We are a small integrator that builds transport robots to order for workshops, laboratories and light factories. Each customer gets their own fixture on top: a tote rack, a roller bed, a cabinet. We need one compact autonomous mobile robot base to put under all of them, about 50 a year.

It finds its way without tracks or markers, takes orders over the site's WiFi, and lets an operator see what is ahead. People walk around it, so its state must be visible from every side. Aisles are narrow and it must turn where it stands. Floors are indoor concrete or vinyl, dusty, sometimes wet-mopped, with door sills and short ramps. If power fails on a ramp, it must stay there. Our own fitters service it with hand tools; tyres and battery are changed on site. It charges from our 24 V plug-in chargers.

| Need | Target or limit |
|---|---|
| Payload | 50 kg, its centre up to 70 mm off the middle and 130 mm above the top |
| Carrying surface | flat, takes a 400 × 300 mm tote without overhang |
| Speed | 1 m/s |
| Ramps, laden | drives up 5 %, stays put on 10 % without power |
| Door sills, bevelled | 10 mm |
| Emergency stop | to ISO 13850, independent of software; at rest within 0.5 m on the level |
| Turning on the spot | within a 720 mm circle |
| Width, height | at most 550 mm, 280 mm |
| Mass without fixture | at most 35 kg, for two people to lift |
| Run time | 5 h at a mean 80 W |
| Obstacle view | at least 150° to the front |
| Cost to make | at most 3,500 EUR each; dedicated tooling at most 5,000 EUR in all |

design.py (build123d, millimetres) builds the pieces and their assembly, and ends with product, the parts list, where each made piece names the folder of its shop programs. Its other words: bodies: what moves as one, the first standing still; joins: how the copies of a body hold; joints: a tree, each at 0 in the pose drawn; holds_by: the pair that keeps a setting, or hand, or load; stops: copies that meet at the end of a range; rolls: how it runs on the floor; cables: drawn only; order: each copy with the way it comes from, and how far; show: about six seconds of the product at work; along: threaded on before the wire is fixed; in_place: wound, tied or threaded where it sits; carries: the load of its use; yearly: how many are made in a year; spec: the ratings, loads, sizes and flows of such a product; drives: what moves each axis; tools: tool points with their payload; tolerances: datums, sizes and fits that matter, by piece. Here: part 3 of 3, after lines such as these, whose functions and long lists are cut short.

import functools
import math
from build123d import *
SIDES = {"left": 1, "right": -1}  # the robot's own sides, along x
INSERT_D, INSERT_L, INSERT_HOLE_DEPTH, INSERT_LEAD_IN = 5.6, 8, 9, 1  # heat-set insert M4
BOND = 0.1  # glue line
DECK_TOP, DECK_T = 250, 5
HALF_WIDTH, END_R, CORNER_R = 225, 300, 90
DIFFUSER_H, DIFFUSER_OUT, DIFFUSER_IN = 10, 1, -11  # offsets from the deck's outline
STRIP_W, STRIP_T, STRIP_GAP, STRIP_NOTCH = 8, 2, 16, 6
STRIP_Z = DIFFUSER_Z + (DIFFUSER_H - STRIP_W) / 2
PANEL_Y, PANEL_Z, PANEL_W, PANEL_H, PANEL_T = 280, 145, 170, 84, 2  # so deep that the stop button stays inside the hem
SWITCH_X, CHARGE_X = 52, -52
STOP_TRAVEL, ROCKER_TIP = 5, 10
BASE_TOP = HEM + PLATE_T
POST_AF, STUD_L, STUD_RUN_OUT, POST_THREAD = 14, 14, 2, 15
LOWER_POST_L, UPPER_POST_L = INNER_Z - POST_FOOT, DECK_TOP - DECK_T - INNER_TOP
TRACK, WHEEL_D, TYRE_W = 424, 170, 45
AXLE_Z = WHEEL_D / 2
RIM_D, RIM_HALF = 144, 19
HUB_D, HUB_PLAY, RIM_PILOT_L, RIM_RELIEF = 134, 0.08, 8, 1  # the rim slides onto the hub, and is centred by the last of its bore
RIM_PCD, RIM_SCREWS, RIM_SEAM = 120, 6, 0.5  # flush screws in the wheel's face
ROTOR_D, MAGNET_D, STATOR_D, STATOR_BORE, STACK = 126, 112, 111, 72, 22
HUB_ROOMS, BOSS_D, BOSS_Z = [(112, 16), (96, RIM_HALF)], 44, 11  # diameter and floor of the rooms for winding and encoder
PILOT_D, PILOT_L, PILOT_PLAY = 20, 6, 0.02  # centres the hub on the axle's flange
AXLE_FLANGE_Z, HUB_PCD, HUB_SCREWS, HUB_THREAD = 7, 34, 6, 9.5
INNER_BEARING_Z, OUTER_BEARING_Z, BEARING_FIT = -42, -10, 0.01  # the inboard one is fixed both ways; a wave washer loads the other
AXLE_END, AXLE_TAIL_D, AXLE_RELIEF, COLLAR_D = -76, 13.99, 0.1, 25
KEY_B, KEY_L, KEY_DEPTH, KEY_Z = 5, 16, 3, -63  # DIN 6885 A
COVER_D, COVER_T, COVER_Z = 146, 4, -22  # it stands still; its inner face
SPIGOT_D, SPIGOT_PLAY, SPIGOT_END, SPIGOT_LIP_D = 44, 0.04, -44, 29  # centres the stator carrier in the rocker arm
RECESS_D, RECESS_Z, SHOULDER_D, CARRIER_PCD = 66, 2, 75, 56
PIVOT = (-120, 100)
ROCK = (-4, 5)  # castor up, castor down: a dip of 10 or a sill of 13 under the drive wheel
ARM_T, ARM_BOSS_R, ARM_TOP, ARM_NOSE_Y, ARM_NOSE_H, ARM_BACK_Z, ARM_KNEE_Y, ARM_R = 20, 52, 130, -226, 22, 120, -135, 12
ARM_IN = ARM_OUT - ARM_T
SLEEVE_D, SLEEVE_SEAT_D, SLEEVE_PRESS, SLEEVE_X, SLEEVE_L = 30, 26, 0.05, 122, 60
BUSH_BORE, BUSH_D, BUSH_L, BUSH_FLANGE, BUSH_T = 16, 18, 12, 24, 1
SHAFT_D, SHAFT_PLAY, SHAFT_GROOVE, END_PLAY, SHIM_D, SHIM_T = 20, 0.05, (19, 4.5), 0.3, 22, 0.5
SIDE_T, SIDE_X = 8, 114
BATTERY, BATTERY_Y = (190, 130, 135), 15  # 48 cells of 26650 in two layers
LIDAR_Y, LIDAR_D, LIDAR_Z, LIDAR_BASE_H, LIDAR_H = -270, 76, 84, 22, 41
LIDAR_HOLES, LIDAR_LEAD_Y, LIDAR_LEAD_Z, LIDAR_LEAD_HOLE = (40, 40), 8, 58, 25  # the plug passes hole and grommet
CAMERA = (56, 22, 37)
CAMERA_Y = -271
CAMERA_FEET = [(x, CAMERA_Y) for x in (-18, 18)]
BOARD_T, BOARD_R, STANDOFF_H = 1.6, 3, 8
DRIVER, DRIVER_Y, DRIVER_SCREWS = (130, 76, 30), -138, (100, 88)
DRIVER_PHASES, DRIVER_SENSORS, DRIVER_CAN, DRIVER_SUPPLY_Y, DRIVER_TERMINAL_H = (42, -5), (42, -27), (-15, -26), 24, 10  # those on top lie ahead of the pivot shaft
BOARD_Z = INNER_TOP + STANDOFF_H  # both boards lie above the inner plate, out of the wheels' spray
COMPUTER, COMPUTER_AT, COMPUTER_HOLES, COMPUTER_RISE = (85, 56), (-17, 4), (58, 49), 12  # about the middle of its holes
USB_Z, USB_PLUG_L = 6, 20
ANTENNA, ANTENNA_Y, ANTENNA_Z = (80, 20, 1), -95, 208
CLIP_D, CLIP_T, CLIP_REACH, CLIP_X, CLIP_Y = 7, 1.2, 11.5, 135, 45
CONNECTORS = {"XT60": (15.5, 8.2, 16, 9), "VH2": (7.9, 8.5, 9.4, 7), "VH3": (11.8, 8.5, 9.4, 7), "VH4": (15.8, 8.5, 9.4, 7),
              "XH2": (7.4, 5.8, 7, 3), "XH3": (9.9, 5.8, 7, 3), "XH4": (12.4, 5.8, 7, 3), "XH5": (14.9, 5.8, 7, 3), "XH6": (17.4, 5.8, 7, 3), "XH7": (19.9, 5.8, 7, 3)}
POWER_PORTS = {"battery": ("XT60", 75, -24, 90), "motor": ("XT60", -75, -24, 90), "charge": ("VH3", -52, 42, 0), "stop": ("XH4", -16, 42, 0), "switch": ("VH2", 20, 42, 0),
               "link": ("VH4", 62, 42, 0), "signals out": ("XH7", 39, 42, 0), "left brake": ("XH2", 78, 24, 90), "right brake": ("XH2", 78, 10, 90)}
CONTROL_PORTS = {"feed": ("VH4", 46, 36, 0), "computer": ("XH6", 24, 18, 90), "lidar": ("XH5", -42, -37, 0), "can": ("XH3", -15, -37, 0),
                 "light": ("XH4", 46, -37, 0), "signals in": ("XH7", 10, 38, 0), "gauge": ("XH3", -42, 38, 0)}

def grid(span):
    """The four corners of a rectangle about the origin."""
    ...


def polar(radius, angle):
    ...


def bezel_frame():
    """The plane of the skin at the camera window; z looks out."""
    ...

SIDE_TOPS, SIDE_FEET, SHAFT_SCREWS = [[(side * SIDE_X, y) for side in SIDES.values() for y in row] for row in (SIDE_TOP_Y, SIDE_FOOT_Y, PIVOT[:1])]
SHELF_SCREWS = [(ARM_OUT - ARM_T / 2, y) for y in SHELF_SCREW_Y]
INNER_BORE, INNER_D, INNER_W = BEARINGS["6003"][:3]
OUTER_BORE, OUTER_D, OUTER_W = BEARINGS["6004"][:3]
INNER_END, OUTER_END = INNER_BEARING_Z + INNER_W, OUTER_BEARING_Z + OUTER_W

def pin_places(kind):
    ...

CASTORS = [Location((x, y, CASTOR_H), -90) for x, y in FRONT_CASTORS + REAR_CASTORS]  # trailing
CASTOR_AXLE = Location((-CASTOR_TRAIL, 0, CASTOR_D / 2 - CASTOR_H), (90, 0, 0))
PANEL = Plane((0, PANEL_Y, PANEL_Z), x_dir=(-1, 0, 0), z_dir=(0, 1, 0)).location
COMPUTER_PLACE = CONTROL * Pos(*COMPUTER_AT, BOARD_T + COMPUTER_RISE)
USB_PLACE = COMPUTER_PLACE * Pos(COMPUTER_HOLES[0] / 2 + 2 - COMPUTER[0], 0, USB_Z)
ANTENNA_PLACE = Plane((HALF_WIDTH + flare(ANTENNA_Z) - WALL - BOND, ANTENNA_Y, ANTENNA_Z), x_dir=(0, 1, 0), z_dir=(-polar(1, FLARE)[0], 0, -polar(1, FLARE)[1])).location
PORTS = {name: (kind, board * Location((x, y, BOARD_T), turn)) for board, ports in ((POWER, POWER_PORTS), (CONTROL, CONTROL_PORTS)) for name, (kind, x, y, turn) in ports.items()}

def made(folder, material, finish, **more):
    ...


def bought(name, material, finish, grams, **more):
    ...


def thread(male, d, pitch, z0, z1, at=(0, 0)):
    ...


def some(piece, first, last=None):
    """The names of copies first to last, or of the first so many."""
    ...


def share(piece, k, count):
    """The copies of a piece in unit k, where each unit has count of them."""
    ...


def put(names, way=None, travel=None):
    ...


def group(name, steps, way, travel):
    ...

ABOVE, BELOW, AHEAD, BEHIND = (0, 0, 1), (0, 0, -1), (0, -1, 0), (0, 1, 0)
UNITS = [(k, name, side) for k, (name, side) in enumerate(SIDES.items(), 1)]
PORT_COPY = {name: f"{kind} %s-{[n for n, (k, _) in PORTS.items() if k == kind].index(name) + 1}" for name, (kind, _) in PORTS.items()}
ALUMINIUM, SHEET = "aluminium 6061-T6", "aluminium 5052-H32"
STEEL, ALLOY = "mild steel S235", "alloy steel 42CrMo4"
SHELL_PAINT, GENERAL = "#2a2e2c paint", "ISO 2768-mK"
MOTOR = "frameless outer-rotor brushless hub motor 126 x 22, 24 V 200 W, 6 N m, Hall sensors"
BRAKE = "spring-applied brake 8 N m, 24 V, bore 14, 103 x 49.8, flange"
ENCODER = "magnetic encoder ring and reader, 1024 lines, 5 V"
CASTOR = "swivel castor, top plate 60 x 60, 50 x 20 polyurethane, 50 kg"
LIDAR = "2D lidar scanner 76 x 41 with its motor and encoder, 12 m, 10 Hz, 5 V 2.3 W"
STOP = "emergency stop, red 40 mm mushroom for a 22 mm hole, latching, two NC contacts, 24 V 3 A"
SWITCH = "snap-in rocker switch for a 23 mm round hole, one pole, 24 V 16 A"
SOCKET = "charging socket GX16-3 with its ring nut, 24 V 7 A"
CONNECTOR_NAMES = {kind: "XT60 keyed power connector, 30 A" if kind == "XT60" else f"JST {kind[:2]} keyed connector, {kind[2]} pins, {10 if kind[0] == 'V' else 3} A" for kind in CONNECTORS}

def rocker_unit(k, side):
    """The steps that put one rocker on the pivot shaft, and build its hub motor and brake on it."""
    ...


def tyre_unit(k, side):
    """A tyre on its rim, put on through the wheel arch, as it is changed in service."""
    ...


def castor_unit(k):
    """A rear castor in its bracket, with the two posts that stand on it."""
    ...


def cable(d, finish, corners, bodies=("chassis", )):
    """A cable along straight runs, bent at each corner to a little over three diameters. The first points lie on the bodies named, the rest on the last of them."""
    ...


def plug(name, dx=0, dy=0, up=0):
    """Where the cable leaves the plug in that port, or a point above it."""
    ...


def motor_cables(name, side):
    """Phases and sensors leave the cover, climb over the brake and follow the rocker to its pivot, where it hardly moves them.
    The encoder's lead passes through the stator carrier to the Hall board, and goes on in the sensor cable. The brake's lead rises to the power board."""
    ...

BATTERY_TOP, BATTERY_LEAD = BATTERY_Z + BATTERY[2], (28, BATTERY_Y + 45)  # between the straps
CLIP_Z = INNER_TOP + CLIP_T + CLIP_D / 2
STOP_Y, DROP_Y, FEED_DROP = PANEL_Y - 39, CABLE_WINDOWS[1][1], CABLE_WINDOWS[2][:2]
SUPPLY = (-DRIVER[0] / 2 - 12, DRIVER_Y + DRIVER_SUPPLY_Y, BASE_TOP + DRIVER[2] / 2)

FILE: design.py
USB_X, USB_Y, USB_AT_Z = USB_PLACE.position
GPIO = tuple((COMPUTER_PLACE * Pos(17, COMPUTER_HOLES[1] / 2, BOARD_T + 14)).position)
FEED_POINT = tuple((ANTENNA_PLACE * Pos(Z=ANTENNA[2] + 2)).position)
STRIP_FEED = (0, BOND + STRIP_T - DIFFUSER_IN - END_R, STRIP_Z + STRIP_W / 2)

product = {
    "name": "Compact autonomous mobile robot base",
    "yearly": 50,
    "pieces": {
        "Base plate": made("base_plate", ALUMINIUM, "aluminium"),
        "Inner plate": made("inner_plate", ALUMINIUM, "aluminium"),
        "Deck": made("deck", ALUMINIUM, "#8e9190 paint"),
        "Lower post": made("lower_post", ALUMINIUM, "aluminium", threads=[thread(True, 6, 1, LOWER_POST_L + STUD_RUN_OUT, LOWER_POST_L + STUD_L)]),
        "Upper post": made("upper_post", ALUMINIUM, "aluminium", threads=[thread(False, 6, 1, 0, POST_THREAD)]),
        "Castor bracket": made("castor_bracket", STEEL, "zinc steel"),
        "Side frame": made("side_frame", ALUMINIUM, "aluminium"),
        "Pivot shaft": made("pivot_shaft", ALLOY, "nickel"),  # quenched and tempered; its sizes hold after plating
        "Rocker arm": made("rocker_arm", ALUMINIUM, "aluminium"),
        "Pivot sleeve": made("pivot_sleeve", ALUMINIUM, "aluminium"),
        "Castor shelf": made("castor_shelf", ALUMINIUM, "aluminium"),
        "End stop": made("end_stop", "rubber NBR", "black rubber"),
        "Axle": made("axle", ALLOY, "blackened steel"),
        "Stator carrier": made("stator_carrier", ALUMINIUM, "aluminium"),
        "Hub": made("hub", ALUMINIUM, "aluminium"),
        "Rim": made("rim", ALUMINIUM, "aluminium"),
        "Hub cover": made("hub_cover", ALUMINIUM, "aluminium"),
        "Dust felt": made("dust_felt", "felt", "grey felt"),
        "Battery tray": made("battery_tray", SHEET, "aluminium"),
        "Battery pad": made("battery_pad", "rubber EPDM", "black rubber"),
        "Lidar bracket": made("lidar_bracket", SHEET, "aluminium"),
        "Camera bracket": made("camera_bracket", SHEET, "aluminium"),
        "Power board": made("power_board", "FR4", "green"),
        "Control board": made("control_board", "FR4", "green"),
        "Shell": made("shell", "ABS", SHELL_PAINT),
        "Shell lug": made("shell_lug", "ABS", "black plastic"),
        "Panel frame": made("panel_frame", "PA12", SHELL_PAINT),
        "Fascia": made("fascia", "PA12", "#e2e6e2 paint"),
        "Camera bezel": made("camera_bezel", "PA12", "#1c1e1d paint"),
        "Camera window": made("camera_window", "acrylic", "#70787a plastic"),  # a see-through smoked pane
        "Light diffuser": made("light_diffuser", "acrylic", "#2cf596 plastic"),
        "Rear panel": made("rear_panel", SHEET, "#f5c400 paint"),  # the yellow ground of the stop button

        "Stator": bought(MOTOR, "electrical steel M400-50A", "dark grey steel", 680),
        "Stator winding": bought(MOTOR, "copper", "copper", 380),
        "Rotor magnet ring": bought(MOTOR, "steel and neodymium magnets", "nickel", 415),
        "Brake body": bought(BRAKE, "mild steel S235", "zinc steel", 1787),
        "Brake rotor": bought(BRAKE, "steel hub, aluminium disc with linings", "black linings", 164),
        "Encoder reader": bought(ENCODER, "pa6", "black plastic", 4),
        "Encoder ring": bought(ENCODER, "steel with a magnetic rim", "blackened steel", 14),
        "Tyre": bought("solid polyurethane tyre 170 x 45, bore 144", "polyurethane rubber", "dark grey rubber", 315),
        "Bearing inner ring": {"bought": "BEARING 6003"},
        "Bearing outer ring": {"bought": "BEARING 6003"},
        "Outboard bearing inner ring": {"bought": "BEARING 6004"},
        "Outboard bearing outer ring": {"bought": "BEARING 6004"},
        "Wave washer": bought("wave spring washer for bearing 6004, 41.6 x 35 x 0.5, 75 N", "spring steel", "bright steel", 1.6, flexible=True),
        **{name: bought(text, "spring steel", "blackened spring steel", grams, flexible=True) for name, text, grams in (
            ("Brake circlip", "shaft circlip DIN 471 14 x 1, groove 13.4 x 1.1", 0.7), ("Pivot circlip", "shaft circlip DIN 471 16 x 1, groove 15.2 x 1.1", 0.8),
            ("Axle circlip", "shaft circlip DIN 471 17 x 1, groove 16.2 x 1.1", 0.8), ("Bore circlip", "bore circlip DIN 472 35 x 1.5, groove 37 x 1.6", 3.3))},
        "Shim ring": bought("shim ring 16 x 22 x 0.5, steel, DIN 988", "steel", "bright steel", 0.7),
        "Key": bought("parallel key DIN6885 A 5 x 5 x 16, steel C45", "steel C45", "bright steel", 2.9),
        "Cover grommet": bought("rubber sleeve grommet for a 16 mm hole, for two leads of 7.5 and 4.5 mm", "rubber", "black rubber", 1.2),
        "Lidar grommet": bought("rubber ring grommet for a 25 mm hole in 2.5 mm sheet", "rubber", "black rubber", 2.4),
        "Bush": bought("flanged plain bush 16 x 18 x 12, flange 24, plastic", "filled pa6 with solid lubricant", "dark grey plastic", 1.2),
        "Castor plate": bought(CASTOR, "zinc steel", "zinc steel", 86),
        "Castor fork": bought(CASTOR, "zinc steel", "zinc steel", 93),
        "Castor wheel": bought(CASTOR, "polyurethane rubber", "grey", 33),
        "Battery": bought("LiFePO4 battery pack 24 V 20 Ah with BMS protection and thermistor, 40 A, charge gauge on CAN, carrying handle", "lithium cells in pvc", "#1f6fd0 plastic", 4600),
        "Battery strap": bought("hook-and-loop webbing strap 25 x 700", "fabric", "dark grey fabric", 19, flexible=True),
        "Motor driver": bought("two-channel brushless servo driver, 24 V, 15 A a channel, 30 A peak, CAN", "aluminium", "black paint", 430),
        "Computer": bought("single-board computer 85 x 56 with WiFi, 5 V 7 W", "FR4", "#1d7a45 plastic", 46),
        "Heat sink": bought("heat sink 34 x 34 x 14 with thermal tape", "aluminium", "black anodised aluminium", 24),
        "USB plug": bought("USB type A plug, on the camera's lead", "pvc", "black plastic", 5),
        "Lidar base": bought(LIDAR, "ABS", "#1c1e1d plastic", 120, threads=[thread(False, 3, 0.5, 0, 5, at) for at in grid(LIDAR_HOLES)]),
        "Lidar head": bought(LIDAR, "PC", "#1c1e1d plastic", 70),
        "Camera": bought("USB camera, 5 V 1 W", "ABS", "black plastic", 50, threads=[thread(False, 3, 0.5, 0, 6, (x, 0)) for x, _ in CAMERA_FEET]),
        "LED strip": bought("RGB LED strip 8 mm, cast in clear polyurethane, 1.7 m, 24 V 12 W", "polyurethane rubber", "white plastic", 35),
        "Antenna": bought("self-adhesive WiFi antenna 80 x 20", "FR4", "black plastic", 4),
        "Emergency stop body": bought(STOP, "pa6", "black plastic", 14, threads=[thread(True, 22, 1.5, -13, -0.5)]),
        "Emergency stop button": bought(STOP, "pa6", "red plastic", 14),
        "Emergency stop nut": bought(STOP, "pa6", "grey plastic", 4, threads=[thread(False, 22, 1.5, 0, 6)]),
        "Emergency stop contacts": bought(STOP, "pa6", "grey plastic", 28),
        "Main switch": bought(SWITCH, "pa6", "black plastic", 6),
        "Main switch rocker": bought(SWITCH, "pc", "black plastic", 2.5),
        "Charging socket": bought(SOCKET, "zinc alloy, nickel plated", "nickel", 12, threads=[thread(True, 16, 1, 0, 11.5)]),
        "Charging socket nut": bought(SOCKET, "brass, nickel plated", "nickel", 1.4, threads=[thread(False, 16, 1, 0, 2)]),

        # Contacts and latches are not drawn; the two XT60 pairs are of opposite gender, so that the battery fits only its own port
        **{f"{kind} {half}": bought(name, "pa6", "yellow plastic" if kind == "XT60" else "white plastic", 4 if kind == "XT60" else 1)
           for kind, name in CONNECTOR_NAMES.items() for half in ("header", "plug")},
        "Cable clip": bought("nylon P-clip 7 mm, 10 wide, M4, black", "pa6", "black plastic", 0.75, flexible=True),
        "Standoff": bought("brass board pillar M3, 8 high, with a 6 mm stud", "brass", "brass", 1.8, threads=[thread(True, 3, 0.5, -0.75, -6), thread(False, 3, 0.5, STANDOFF_H, STANDOFF_H - 6)]),
        "Insert": bought("flanged heat-set insert M4 x 8, brass, knurled, for a 5.6 hole, flange 8 x 1", "brass", "brass", 1.1, threads=[thread(False, 4, 0.7, 0, -INSERT_L)]),
        "Computer standoff": bought("hexagon standoff M2.5 x 12, female-female, 5 across flats, brass", "brass", "brass", 1.7, threads=[thread(False, 2.5, 0.45, 0, COMPUTER_RISE)]),

        "Deck screw": {"bought": "ISO10642 M4x16", "finish": "blackened steel"},
        "Fascia screw": {"bought": "ISO10642 M3x25", "finish": "blackened steel"},
        "Post screw, thread lock": {"bought": "ISO7380 M6x16"},
        "Frame screw, thread lock": {"bought": "ISO7380 M4x12"},
        "Shaft screw, thread lock": {"bought": "ISO4026 M4x12"},
        "Shelf screw, thread lock": {"bought": "ISO4762 M6x20"},
        "Carrier screw, thread lock": {"bought": "ISO4762 M5x45"},
        "Hub screw, thread lock": {"bought": "ISO4762 M4x12"},
        "Rim screw, thread lock": {"bought": "ISO10642 M4x10", "finish": "zinc steel"},
        "Brake screw, thread lock": {"bought": "ISO4762 M5x60"},
        "Reader screw, thread lock": {"bought": "ISO7380 M3x8"},
        "Shell screw, locking patch": {"bought": "ISO7380 M4x10"},  # a dry nylon patch, since liquid thread lock would crack the ABS
        "Computer screw": {"bought": "ISO4762 M2.5x6"},
        **{name: {"bought": "ISO7380 M5x10"} for name in ("Bracket screw, thread lock", "Front castor screw, thread lock")},
        "Castor screw, thread lock": {"bought": "ISO7380 M5x8"},
        **{name: {"bought": "ISO7380 M4x6"} for name in ("Tray screw, thread lock", "Driver screw, thread lock")},
        **{name: {"bought": "ISO7380 M4x8"} for name in ("Clip screw", "Sensor bracket screw", "Panel screw, locking patch")},
        **{name: {"bought": "ISO7380 M3x6"} for name in ("Board screw", "Sensor screw")},
        "Bracket nut": {"bought": "CLINCH M5"},
        "Fascia nut": {"bought": "CLINCH M3"},
    },
    "bodies": {
        "chassis": ["Base plate-1"],
        **{f"{name} rocker": [copy for piece, count in (
            ("Rocker arm", 1), ("Pivot sleeve", 1), ("Bush", 2), ("Castor shelf", 1), ("Shelf screw, thread lock", len(SHELF_SCREWS)), ("End stop", 2), ("Castor plate", 1), ("Front castor screw, thread lock", 4),
            ("Hub cover", 1), ("Dust felt", 1), ("Cover grommet", 1), ("Stator carrier", 1), ("Carrier screw, thread lock", 4), ("Stator", 1), ("Stator winding", 1), ("Encoder reader", 1),
            ("Reader screw, thread lock", 2), ("Bearing outer ring", 1), ("Outboard bearing outer ring", 1), ("Bore circlip", 1), ("Wave washer", 1), ("Brake body", 1), ("Brake screw, thread lock", 3))
            for copy in share(piece, k, count)] for k, name, _ in UNITS},
        **{f"{name} wheel": [*[f"{piece}-{k}" for piece in ("Hub", "Rotor magnet ring", "Rim", "Tyre", "Encoder ring", "Axle", "Bearing inner ring", "Outboard bearing inner ring", "Axle circlip", "Key",
                                                          "Brake rotor", "Brake circlip")], *share("Hub screw, thread lock", k, HUB_SCREWS), *share("Rim screw, thread lock", k, RIM_SCREWS)] for k, name, _ in UNITS},
        **{f"castor {part} {k}": [f"Castor {part}-{k}"] for part in ("fork", "wheel") for k in range(1, 5)},
        "lidar head": ["Lidar head-1"],
        "stop button": ["Emergency stop button-1"],
        "rocker": ["Main switch rocker-1"],
    },
    "joins": [
        *[[nut, f"Castor bracket-{k}", "press"] for k in (1, 2) for nut in share("Bracket nut", k, 8)],  # clinched
        ["Fascia nut-1", "Camera bracket-1", "press"],  # clinched
        *[[stop, f"Castor shelf-{k}", "glue"] for k in (1, 2) for stop in share("End stop", k, 2)],
        *[[bush, f"Pivot sleeve-{k}", "press"] for k in (1, 2) for bush in share("Bush", k, 2)],  # sold oversize, drawn as fitted
        *[[f"{a}-{k}", f"{b}-{k}", how] for k in (1, 2) for a, b, how in (
            ("Pivot sleeve", "Rocker arm", "press"), ("Stator", "Stator carrier", "glue"), ("Cover grommet", "Hub cover", "press"), ("Dust felt", "Hub cover", "glue"),
            ("Rotor magnet ring", "Hub", "glue"), ("Tyre", "Rim", "glue"), ("Encoder ring", "Hub", "glue"),
            ("Bearing inner ring", "Axle", "press"), ("Outboard bearing inner ring", "Axle", "press"))],
        ["Battery pad-1", "Battery tray-1", "glue"],
        ["Heat sink-1", "Computer-1", "glue"],  # thermal tape
        ["USB plug-1", "Computer-1", "press"],  # held by the socket's spring fingers and pulled out by hand
        *[[strap, "Battery-1", "tie"] for strap in some("Battery strap", 2)],  # drawn tight and closed by hook and loop
        *[[PORT_COPY[name] % "header", board, "solder"] for board, names in (("Power board-1", POWER_PORTS), ("Control board-1", CONTROL_PORTS)) for name in names],
        *[[piece, "Shell-1", "glue"] for piece in (*some("Shell lug", 8), "Panel frame-1", "Light diffuser-1", "Camera bezel-1", "Antenna-1")],
        *[[insert, host, "press"] for insert, host in zip(some("Insert", 14), [*some("Shell lug", 8), *2 * ["Fascia-1"], *4 * ["Panel frame-1"]])],  # knurled and melted in
        ["LED strip-1", "Light diffuser-1", "glue"], ["Camera window-1", "Camera bezel-1", "glue"], ["Main switch-1", "Rear panel-1", "snap"],
    ],
    "joints": [  # the floor sets the rockers: they leave 0 only where it is uneven
        *[{"name": f"{name} rocker", "type": "hinge", "on": "chassis", "moves": f"{name} rocker", "at": [side * (SLEEVE_X + SLEEVE_L / 2), *PIVOT], "axis": [1, 0, 0], "range": list(ROCK), "holds_by": "load"}
          for _, name, side in UNITS],
        *[{"name": f"{name} wheel", "type": "hinge", "on": f"{name} rocker", "moves": f"{name} wheel", "at": [side * TRACK / 2, 0, AXLE_Z], "axis": [1, 0, 0]} for _, name, side in UNITS],
        *[{"name": f"swivel {k}", "type": "hinge", "on": on, "moves": f"castor fork {k}", "at": list(place.position), "axis": [0, 0, 1]}
          for k, (place, on) in enumerate(zip(CASTORS, ("left rocker", "right rocker", "chassis", "chassis")), 1)],
        *[{"name": f"castor wheel {k}", "type": "hinge", "on": f"castor fork {k}", "moves": f"castor wheel {k}", "at": list((place * CASTOR_AXLE).position), "axis": [1, 0, 0]} for k, place in enumerate(CASTORS, 1)],
        {"name": "lidar scan", "type": "hinge", "on": "chassis", "moves": "lidar head", "at": [0, LIDAR_Y, LIDAR_Z + LIDAR_BASE_H], "axis": [0, 0, 1]},
        {"name": "stop", "type": "slide", "on": "chassis", "moves": "stop button", "at": list(PANEL.position), "axis": [0, -1, 0], "range": [0, STOP_TRAVEL]},  # it latches, and a twist frees it
        {"name": "main switch", "type": "hinge", "on": "chassis", "moves": "rocker", "at": [SWITCH_X, PANEL_Y, PANEL_Z], "axis": [1, 0, 0], "range": [0, 2 * ROCKER_TIP]},
    ],
    "stops": [{"joint": f"{name} rocker", "at": at, "between": [stop, f"Side frame-{k}"]} for k, name, _ in UNITS for at, stop in zip(ROCK, share("End stop", k, 2))],
    "drives": [
        *[{"joint": f"{name} wheel", "by": [f"Stator-{k}", f"Rotor magnet ring-{k}"], "rated": 6, "peak": 12, "speed": 675, "brake": True} for k, name, _ in UNITS],
        {"joint": "lidar scan", "by": ["Lidar base-1", "Lidar head-1"], "rated": 0.01, "peak": 0.02, "speed": 3600, "brake": False},
    ],
    # The load's middle lies within 80 of the deck's and at most 150 above it; the rear castors then stay down under the brakes' full force
    "tools": [{"on": "Deck-1", "at": [0, 0, DECK_TOP], "payload_kg": 50}],
    "carries": [{"on": ["Deck-1"], "newtons": 500}],
    "rolls": {"along": [0, -1, 0], "wheels": [*[[f"{name} wheel", f"Tyre-{k}"] for k, name, _ in UNITS], *[[f"castor wheel {k}", f"Castor wheel-{k}"] for k in range(1, 5)]]},
    # Rails
    #   24 V battery, 30 A fuse: battery leads (4 mm2) to the power board. The pack's gauge reports charge and temperature on CAN.
    #   24 V motors, 24 A peak: relays K1 and K2 in series, motor feed (2 x 4 mm2), motor driver; from there a phase cable (3 x 1.5 mm2, 10 A rated, 20 A peak) to each stator.
    #   24 V logic, 5 A fuse: main switch, link cable (4 x 0.75 mm2), control board; it also feeds the LED strip (0.5 A) and both stop loops.
    #   24 V brakes, 2 x 1.04 A to open, then pulsed to half the voltage (2 x 6 W): stop loop A, a lead (2 x 0.33 mm2) to each brake, transistor Q3.
    #   5 V, 4 A, from the control board's converter: computer with its USB camera, and lidar. 3.3 V, 0.2 A: microcontroller, inertial sensor, CAN.
    #   5 V, 0.2 A, from the motor driver: Hall sensors of each wheel by its sensor cable (7 x 0.08 mm2), and from the Hall board the encoder by its lead (4 x 0.08 mm2).
    #   Charger, 4 A, with a 5 A fuse and a blocking diode: charging socket to the power board. A bridge in the charger's plug keeps K1 open and the brakes shut.
    # One contact of the stop button feeds K1 and the brakes (loop A), the other K2 (loop B), so either cuts the drives; the computer stays on.
    # With K1 and both loops closed, a timed switch across K2 charges the driver's capacitors through 15 ohm for 0.5 s; only on a charged rail does the controller close K2.
    # It reads both loops, the motor rail and the point between the relays through the signal cable (7 x 0.14 mm2), and won't start if a contact has welded.
    # Without current the brakes give up to 188 N at the floor, 2.4 times the pull of 81 kg on a slope of 10%.
    # At a friction of 0.6, with the load centred, the tyres pass 135 N of it: from 1 m/s it stops in 0.3 m on the level, and in 0.7 m going down that slope.
    "cables": [
        *[cable(3.6, finish, [(BATTERY_LEAD[0], BATTERY_LEAD[1] + dy, BATTERY_TOP), (BATTERY_LEAD[0], BATTERY_LEAD[1] + dy, plug("battery", up=20 + dy)[2]), plug("battery", 0, dy, 20 + dy), plug("battery", 0, dy)])
          for finish, (dy, _) in zip(("black plastic", "red plastic"), pin_places("XT60"))],
        cable(3.5, "black plastic", [(-BATTERY_LEAD[0], BATTERY_Y - 45, BATTERY_TOP), (-BATTERY_LEAD[0], BATTERY_Y - 45, plug("gauge", up=22)[2]), plug("gauge", up=22), plug("gauge")]),
        *[cable(CLIP_D / 2, finish, [plug("motor", 0, dy), plug("motor", 0, dy, 18), (dx - CLIP_X, 110 + dy, 215), (dx - CLIP_X, 72, CLIP_Z), (dx - CLIP_X, -58, CLIP_Z), (dx - CLIP_X + 12, -80 + dx, 205),
                                     (FEED_DROP[0], FEED_DROP[1] + dx, 205), (FEED_DROP[0], FEED_DROP[1] + dx, 105), (SUPPLY[0] - 20, SUPPLY[1] + dx, 72), (SUPPLY[0] - 20, SUPPLY[1] + dx, SUPPLY[2]),
                                     (SUPPLY[0], SUPPLY[1] + dx, SUPPLY[2])])
          for finish, (dy, _), dx in zip(("black plastic", "red plastic"), pin_places("XT60"), (CLIP_D / 4, -CLIP_D / 4))],
        *[c for _, name, side in UNITS for c in motor_cables(name, side)],
        cable(CLIP_D, "grey plastic", [plug("link"), plug("link", up=24), (CLIP_X, 125, 228), (CLIP_X, 72, CLIP_Z), (CLIP_X, -58, CLIP_Z), (CLIP_X - 15, -105, 230), plug("feed", up=24), plug("feed")]),
        cable(4.5, "grey plastic", [plug("signals out"), plug("signals out", up=22), plug("signals out", dy=-44, up=22), (CLIP_X - 12, 120, 220), (CLIP_X - 12, 72, CLIP_Z), (CLIP_X - 12, -50, CLIP_Z),
                                    (CLIP_X - 35, -85, 220), plug("signals in", dx=20, dy=20, up=20), plug("signals in", up=20), plug("signals in")]),
        cable(3, "white plastic", [STRIP_FEED, (0, -250, STRIP_FEED[2]), plug("light", up=30), plug("light")]),
        cable(3.5, "black plastic", [plug("can"), plug("can", up=16), plug("can", dy=-28, up=16), plug("can", dy=-28, up=-95), (DRIVER_CAN[0], DRIVER_Y + DRIVER_CAN[1], 104),
                                     (DRIVER_CAN[0], DRIVER_Y + DRIVER_CAN[1], BASE_TOP + DRIVER[2] + DRIVER_TERMINAL_H)]),
        cable(3.5, "black plastic", [(0, LIDAR_Y + LIDAR_LEAD_Y, LIDAR_Z - CONNECTORS["XH5"][3]), (0, LIDAR_Y + LIDAR_LEAD_Y, LIDAR_LEAD_Z), (0, -210, LIDAR_LEAD_Z), (plug("lidar")[0], -210, 100),
                                     plug("lidar", dy=-27, up=16), plug("lidar", up=16), plug("lidar")]),
        cable(3.5, "red plastic", [plug("computer"), plug("computer", up=33), (*GPIO[:2], plug("computer", up=33)[2]), GPIO]),
        cable(3.5, "blue plastic", [(USB_X - USB_PLUG_L, USB_Y, USB_AT_Z), (-115, USB_Y, USB_AT_Z), (-115, -190, USB_AT_Z), (-50, -238, USB_AT_Z), (-12, -238, USB_AT_Z), (-12, CAMERA_Y + CAMERA[1] / 2, USB_AT_Z)]),
        cable(1.3, "black plastic", [FEED_POINT, (200, ANTENNA_Y, FEED_POINT[2]), (140, -130, 230), (30, -152, 230), (8, -152, 218), (8, -152, BOARD_Z + 2 * BOARD_T + COMPUTER_RISE)]),
        *[cable(2, "yellow plastic", [(x, STOP_Y, PANEL_Z - 19), (x, STOP_Y, PANEL_Z - 30), (x, DROP_Y - 6, PANEL_Z - 30), (x, DROP_Y - 6, 214), plug("stop", 0.75 * x, up=14), plug("stop", 0.75 * x)]) for x in (-5, 5)],
        *[cable(2, "yellow plastic", [(x, STOP_Y, PANEL_Z + 19), (x, STOP_Y, PANEL_Z + 26), (x, DROP_Y + 2, PANEL_Z + 28), (x, DROP_Y + 2, 222), plug("stop", x / 4, up=22), plug("stop", x / 4)]) for x in (-5, 5)],
        *[cable(2.2, "red plastic", [(SWITCH_X, PANEL_Y - 25, PANEL_Z + 1.75 * d), (SWITCH_X, DROP_Y + 2 * d, PANEL_Z + 1.75 * d), (SWITCH_X, DROP_Y + 2 * d, 222 + d), plug("switch", -d, up=16 + d), plug("switch", -d)])
          for d in (-2, 2)],
        *[cable(2.2, finish, [(CHARGE_X + dx, PANEL_Y - 14, PANEL_Z + dz), (CHARGE_X + dx, DROP_Y, PANEL_Z + dz), (CHARGE_X + dx, DROP_Y, 222), plug("charge", dx, up=16), plug("charge", dx)])
          for finish, dx, dz in (("red plastic", -3.3, 1.9), ("yellow plastic", 0, -3.8), ("black plastic", 3.3, 1.9))],
    ],
    "order": [
        put("Base plate-1"),
        *[step for k in (1, 2) for step in group(f"rear castor {k}", castor_unit(k), ABOVE, 50)],
        put(some("Bracket screw, thread lock", 8), BELOW, 15),
        put("Motor driver-1", ABOVE, 50), put(some("Driver screw, thread lock", 4), ABOVE, 15),
        *group("drive", [put("Pivot shaft-1"), *[put(f"Side frame-{k}", (side, 0, 0), 80) for k, _, side in UNITS], put(some("Shaft screw, thread lock", 2), BELOW, 15),
                         *[step for k, _, side in UNITS for step in rocker_unit(k, side)]], ABOVE, 200),
        put(some("Frame screw, thread lock", len(SIDE_FEET)), BELOW, 15),
        put("Battery tray-1", ABOVE, 160), put(some("Tray screw, thread lock", 4), ABOVE, 15), put("Battery pad-1", ABOVE, 30),
        *group("lidar bracket", [put("Lidar bracket-1"), put("Lidar grommet-1", BEHIND, 10)], ABOVE, 60), put(some("Sensor bracket screw", 2), ABOVE, 15),
        *group("inner plate", [put("Inner plate-1"), put(some("Upper post", 4), ABOVE, 10), put(some("Post screw, thread lock", 4), BELOW, 20)], ABOVE, 25),
        put(some("Frame screw, thread lock", len(SIDE_FEET) + 1, len(SIDE_FEET + SIDE_TOPS)), ABOVE, 15), put(some("Upper post", 5, 8), ABOVE, 15),
        put(some("Standoff", 10), ABOVE, 10),
        *group("power board", [put("Power board-1"), put([PORT_COPY[name] % "header" for name in POWER_PORTS], ABOVE, 10)], ABOVE, 70),
        *group("control unit", [put("Control board-1"), put([PORT_COPY[name] % "header" for name in CONTROL_PORTS], ABOVE, 10), put(some("Computer standoff", 4), ABOVE, 10),
                                put(some("Computer screw", 4), BELOW, 10), put("Computer-1", ABOVE, 20), put(some("Computer screw", 5, 8), ABOVE, 10), put("Heat sink-1", ABOVE, 20)], ABOVE, 70),
        put(some("Board screw", 10), ABOVE, 10),
        *group("camera", [put("Camera bracket-1"), put("Fascia nut-1", BEHIND, 10), put("Camera-1", ABOVE, 10), put(some("Sensor screw", 5, 6), BELOW, 10)], ABOVE, 100),
        put(some("Sensor bracket screw", 3, 4), ABOVE, 15), put("USB plug-1", (-1, 0, 0), 15),
        put(some("Cable clip", 4), ABOVE, 15), put(some("Clip screw", 4), ABOVE, 15),
        put("Battery-1", ABOVE, 220), {"put": some("Battery strap", 2), "in_place": "threaded"},
        *group("shell", [
            put("Shell-1"), put(some("Shell lug", 8), BELOW, 55), put("Panel frame-1", AHEAD, 45),
            put(some("Insert", 8), BELOW, 15), put(some("Insert", 11, 14), BEHIND, 45), put("Antenna-1", (-1, 0, 0), 20),
            *group("window", [put("Camera bezel-1"), put("Camera window-1", tuple(-bezel_frame().z_dir), 12)], tuple(bezel_frame().z_dir), 15),
            put("Light diffuser-1", ABOVE, 15), put("LED strip-1", ABOVE, 15)], ABOVE, 230),
        put(some("Shell screw, locking patch", 8), BELOW, 15),
        *group("fascia", [put("Fascia-1"), put(some("Insert", 9, 10), BELOW, 15)], AHEAD, 110),
        put(some("Shell screw, locking patch", 9, 10), BELOW, 15), put("Fascia screw-1", AHEAD, 30),
        {"put": ["Lidar base-1", "Lidar head-1"], "path": [[0, 0, 6], [0, -100, 0]]}, put(some("Sensor screw", 4), BELOW, 60), put("XH5 plug-2", BELOW, 65),
        *group("rear panel", [put("Rear panel-1"), put(["Emergency stop body-1", "Emergency stop button-1"], BEHIND, 20), put("Emergency stop nut-1", AHEAD, 15), put("Emergency stop contacts-1", AHEAD, 10),
                              put(["Main switch-1", "Main switch rocker-1"], BEHIND, 30), put("Charging socket-1", AHEAD, 15), put("Charging socket nut-1", BEHIND, 15)], BEHIND, 80),
        put(some("Panel screw, locking patch", 4), BEHIND, 40),
        put([PORT_COPY[name] % "plug" for name in PORTS if name != "battery"], ABOVE, 20), put(PORT_COPY["battery"] % "plug", ABOVE, 20),
        put("Deck-1", ABOVE, 10), put(some("Deck screw", 8), ABOVE, 20),
        *[step for k, _, side in UNITS for step in tyre_unit(k, side)],
    ],
    "show": [
        {"light": True, "move": {"lidar scan": 720}, "seconds": 1},
        {"move": {"roll": 1000, "lidar scan": 2520}, "seconds": 2.5},
        {"move": {**{f"swivel {k}": 180 for k in range(1, 5)}, "lidar scan": 3060}, "seconds": 0.75},
        {"move": {"roll": 820, "lidar scan": 4320}, "seconds": 1.8},
    ],
    "tolerances": {
        "Hub": {"general": GENERAL, "datums": [[*polar(HUB_PCD / 2, 30), BOSS_Z], [PILOT_D / 2, 0, BOSS_Z + PILOT_L / 2]],
                "features": [{"at": [PILOT_D / 2, 0, BOSS_Z + PILOT_L / 2], "size": "H7"}, {"at": [ROTOR_D / 2, 0, 0], "size": "H8", "position": 0.05},
                             {"at": [(HUB_D - HUB_PLAY) / 2, 0, 0], "size": "js8", "position": 0.05}]},
        "Rim": {"general": GENERAL, "datums": [[RIM_PCD / 2, 0, RIM_HALF], [HUB_D / 2, 0, RIM_HALF - RIM_PILOT_L / 2]],
                "features": [{"at": [HUB_D / 2, 0, RIM_HALF - RIM_PILOT_L / 2], "size": "H8"}, {"at": [RIM_D / 2, 0, 0], "size": "h9", "position": 0.1}]},
        "Axle": {"general": GENERAL, "datums": [[0, (OUTER_BORE + COLLAR_D) / 4, OUTER_END], [0, (OUTER_BORE + BEARING_FIT) / 2, OUTER_BEARING_Z + OUTER_W / 2]],
                 "features": [*[{"at": [0, (d + BEARING_FIT) / 2, z], "size": [-0.009, 0.002], "position": 0.01, "ra": 0.4} for d, z in ((INNER_BORE, INNER_END - 3), (OUTER_BORE, OUTER_END - 3))],
                              {"at": [0, (PILOT_D - PILOT_PLAY) / 2, BOSS_Z + PILOT_L / 2], "size": "js6", "position": 0.02}, {"at": [0, AXLE_TAIL_D / 2, KEY_Z], "size": "js6", "position": 0.02}]},
        "Stator carrier": {"general": GENERAL, "datums": [[0, RECESS_D / 2, COVER_Z], [0, (OUTER_D + BEARING_FIT) / 2, OUTER_END - 3]],
                           "features": [*[{"at": [0, (d + BEARING_FIT) / 2, z], "size": [-0.01, 0.015], "position": 0.03, "ra": 0.8} for d, z in ((INNER_D, INNER_END - 3), (OUTER_D, OUTER_END - 3))],
                                        {"at": [0, (STATOR_BORE - BOND) / 2, 0], "size": "js8", "position": 0.04}, {"at": [0, (SPIGOT_D - SPIGOT_PLAY) / 2, INNER_END], "size": "js8", "position": 0.06}]},
        "Rocker arm": {"general": GENERAL, "features": [{"at": [y, z, ARM_T / 2], "size": "H7", "position": 0.1} for y, z in ((0, AXLE_Z), PIVOT)]},
        "Pivot sleeve": {"general": GENERAL, "features": [{"at": [0, 0, BUSH_L / 2], "d": BUSH_D, "size": "H7"}, {"at": [0, (SLEEVE_SEAT_D + SLEEVE_PRESS) / 2, SLEEVE_L - 8], "size": "js6"}]},
        "Pivot shaft": {"general": GENERAL, "features": [{"at": [0, (SHAFT_D - SHAFT_PLAY) / 2, 0], "size": "js7"},
                                                         *[{"at": [0, (BUSH_BORE - SHAFT_PLAY) / 2, side * ARM_IN], "size": "js7", "ra": 0.4} for side in SIDES.values()]]},
        "Side frame": {"general": GENERAL, "features": [{"at": [*PIVOT, SIDE_T / 2], "size": "H8"}]},
    },
    "spec": {"grams": 28000, "volts": 24, "watts": 80, "run_hours": 5},
}
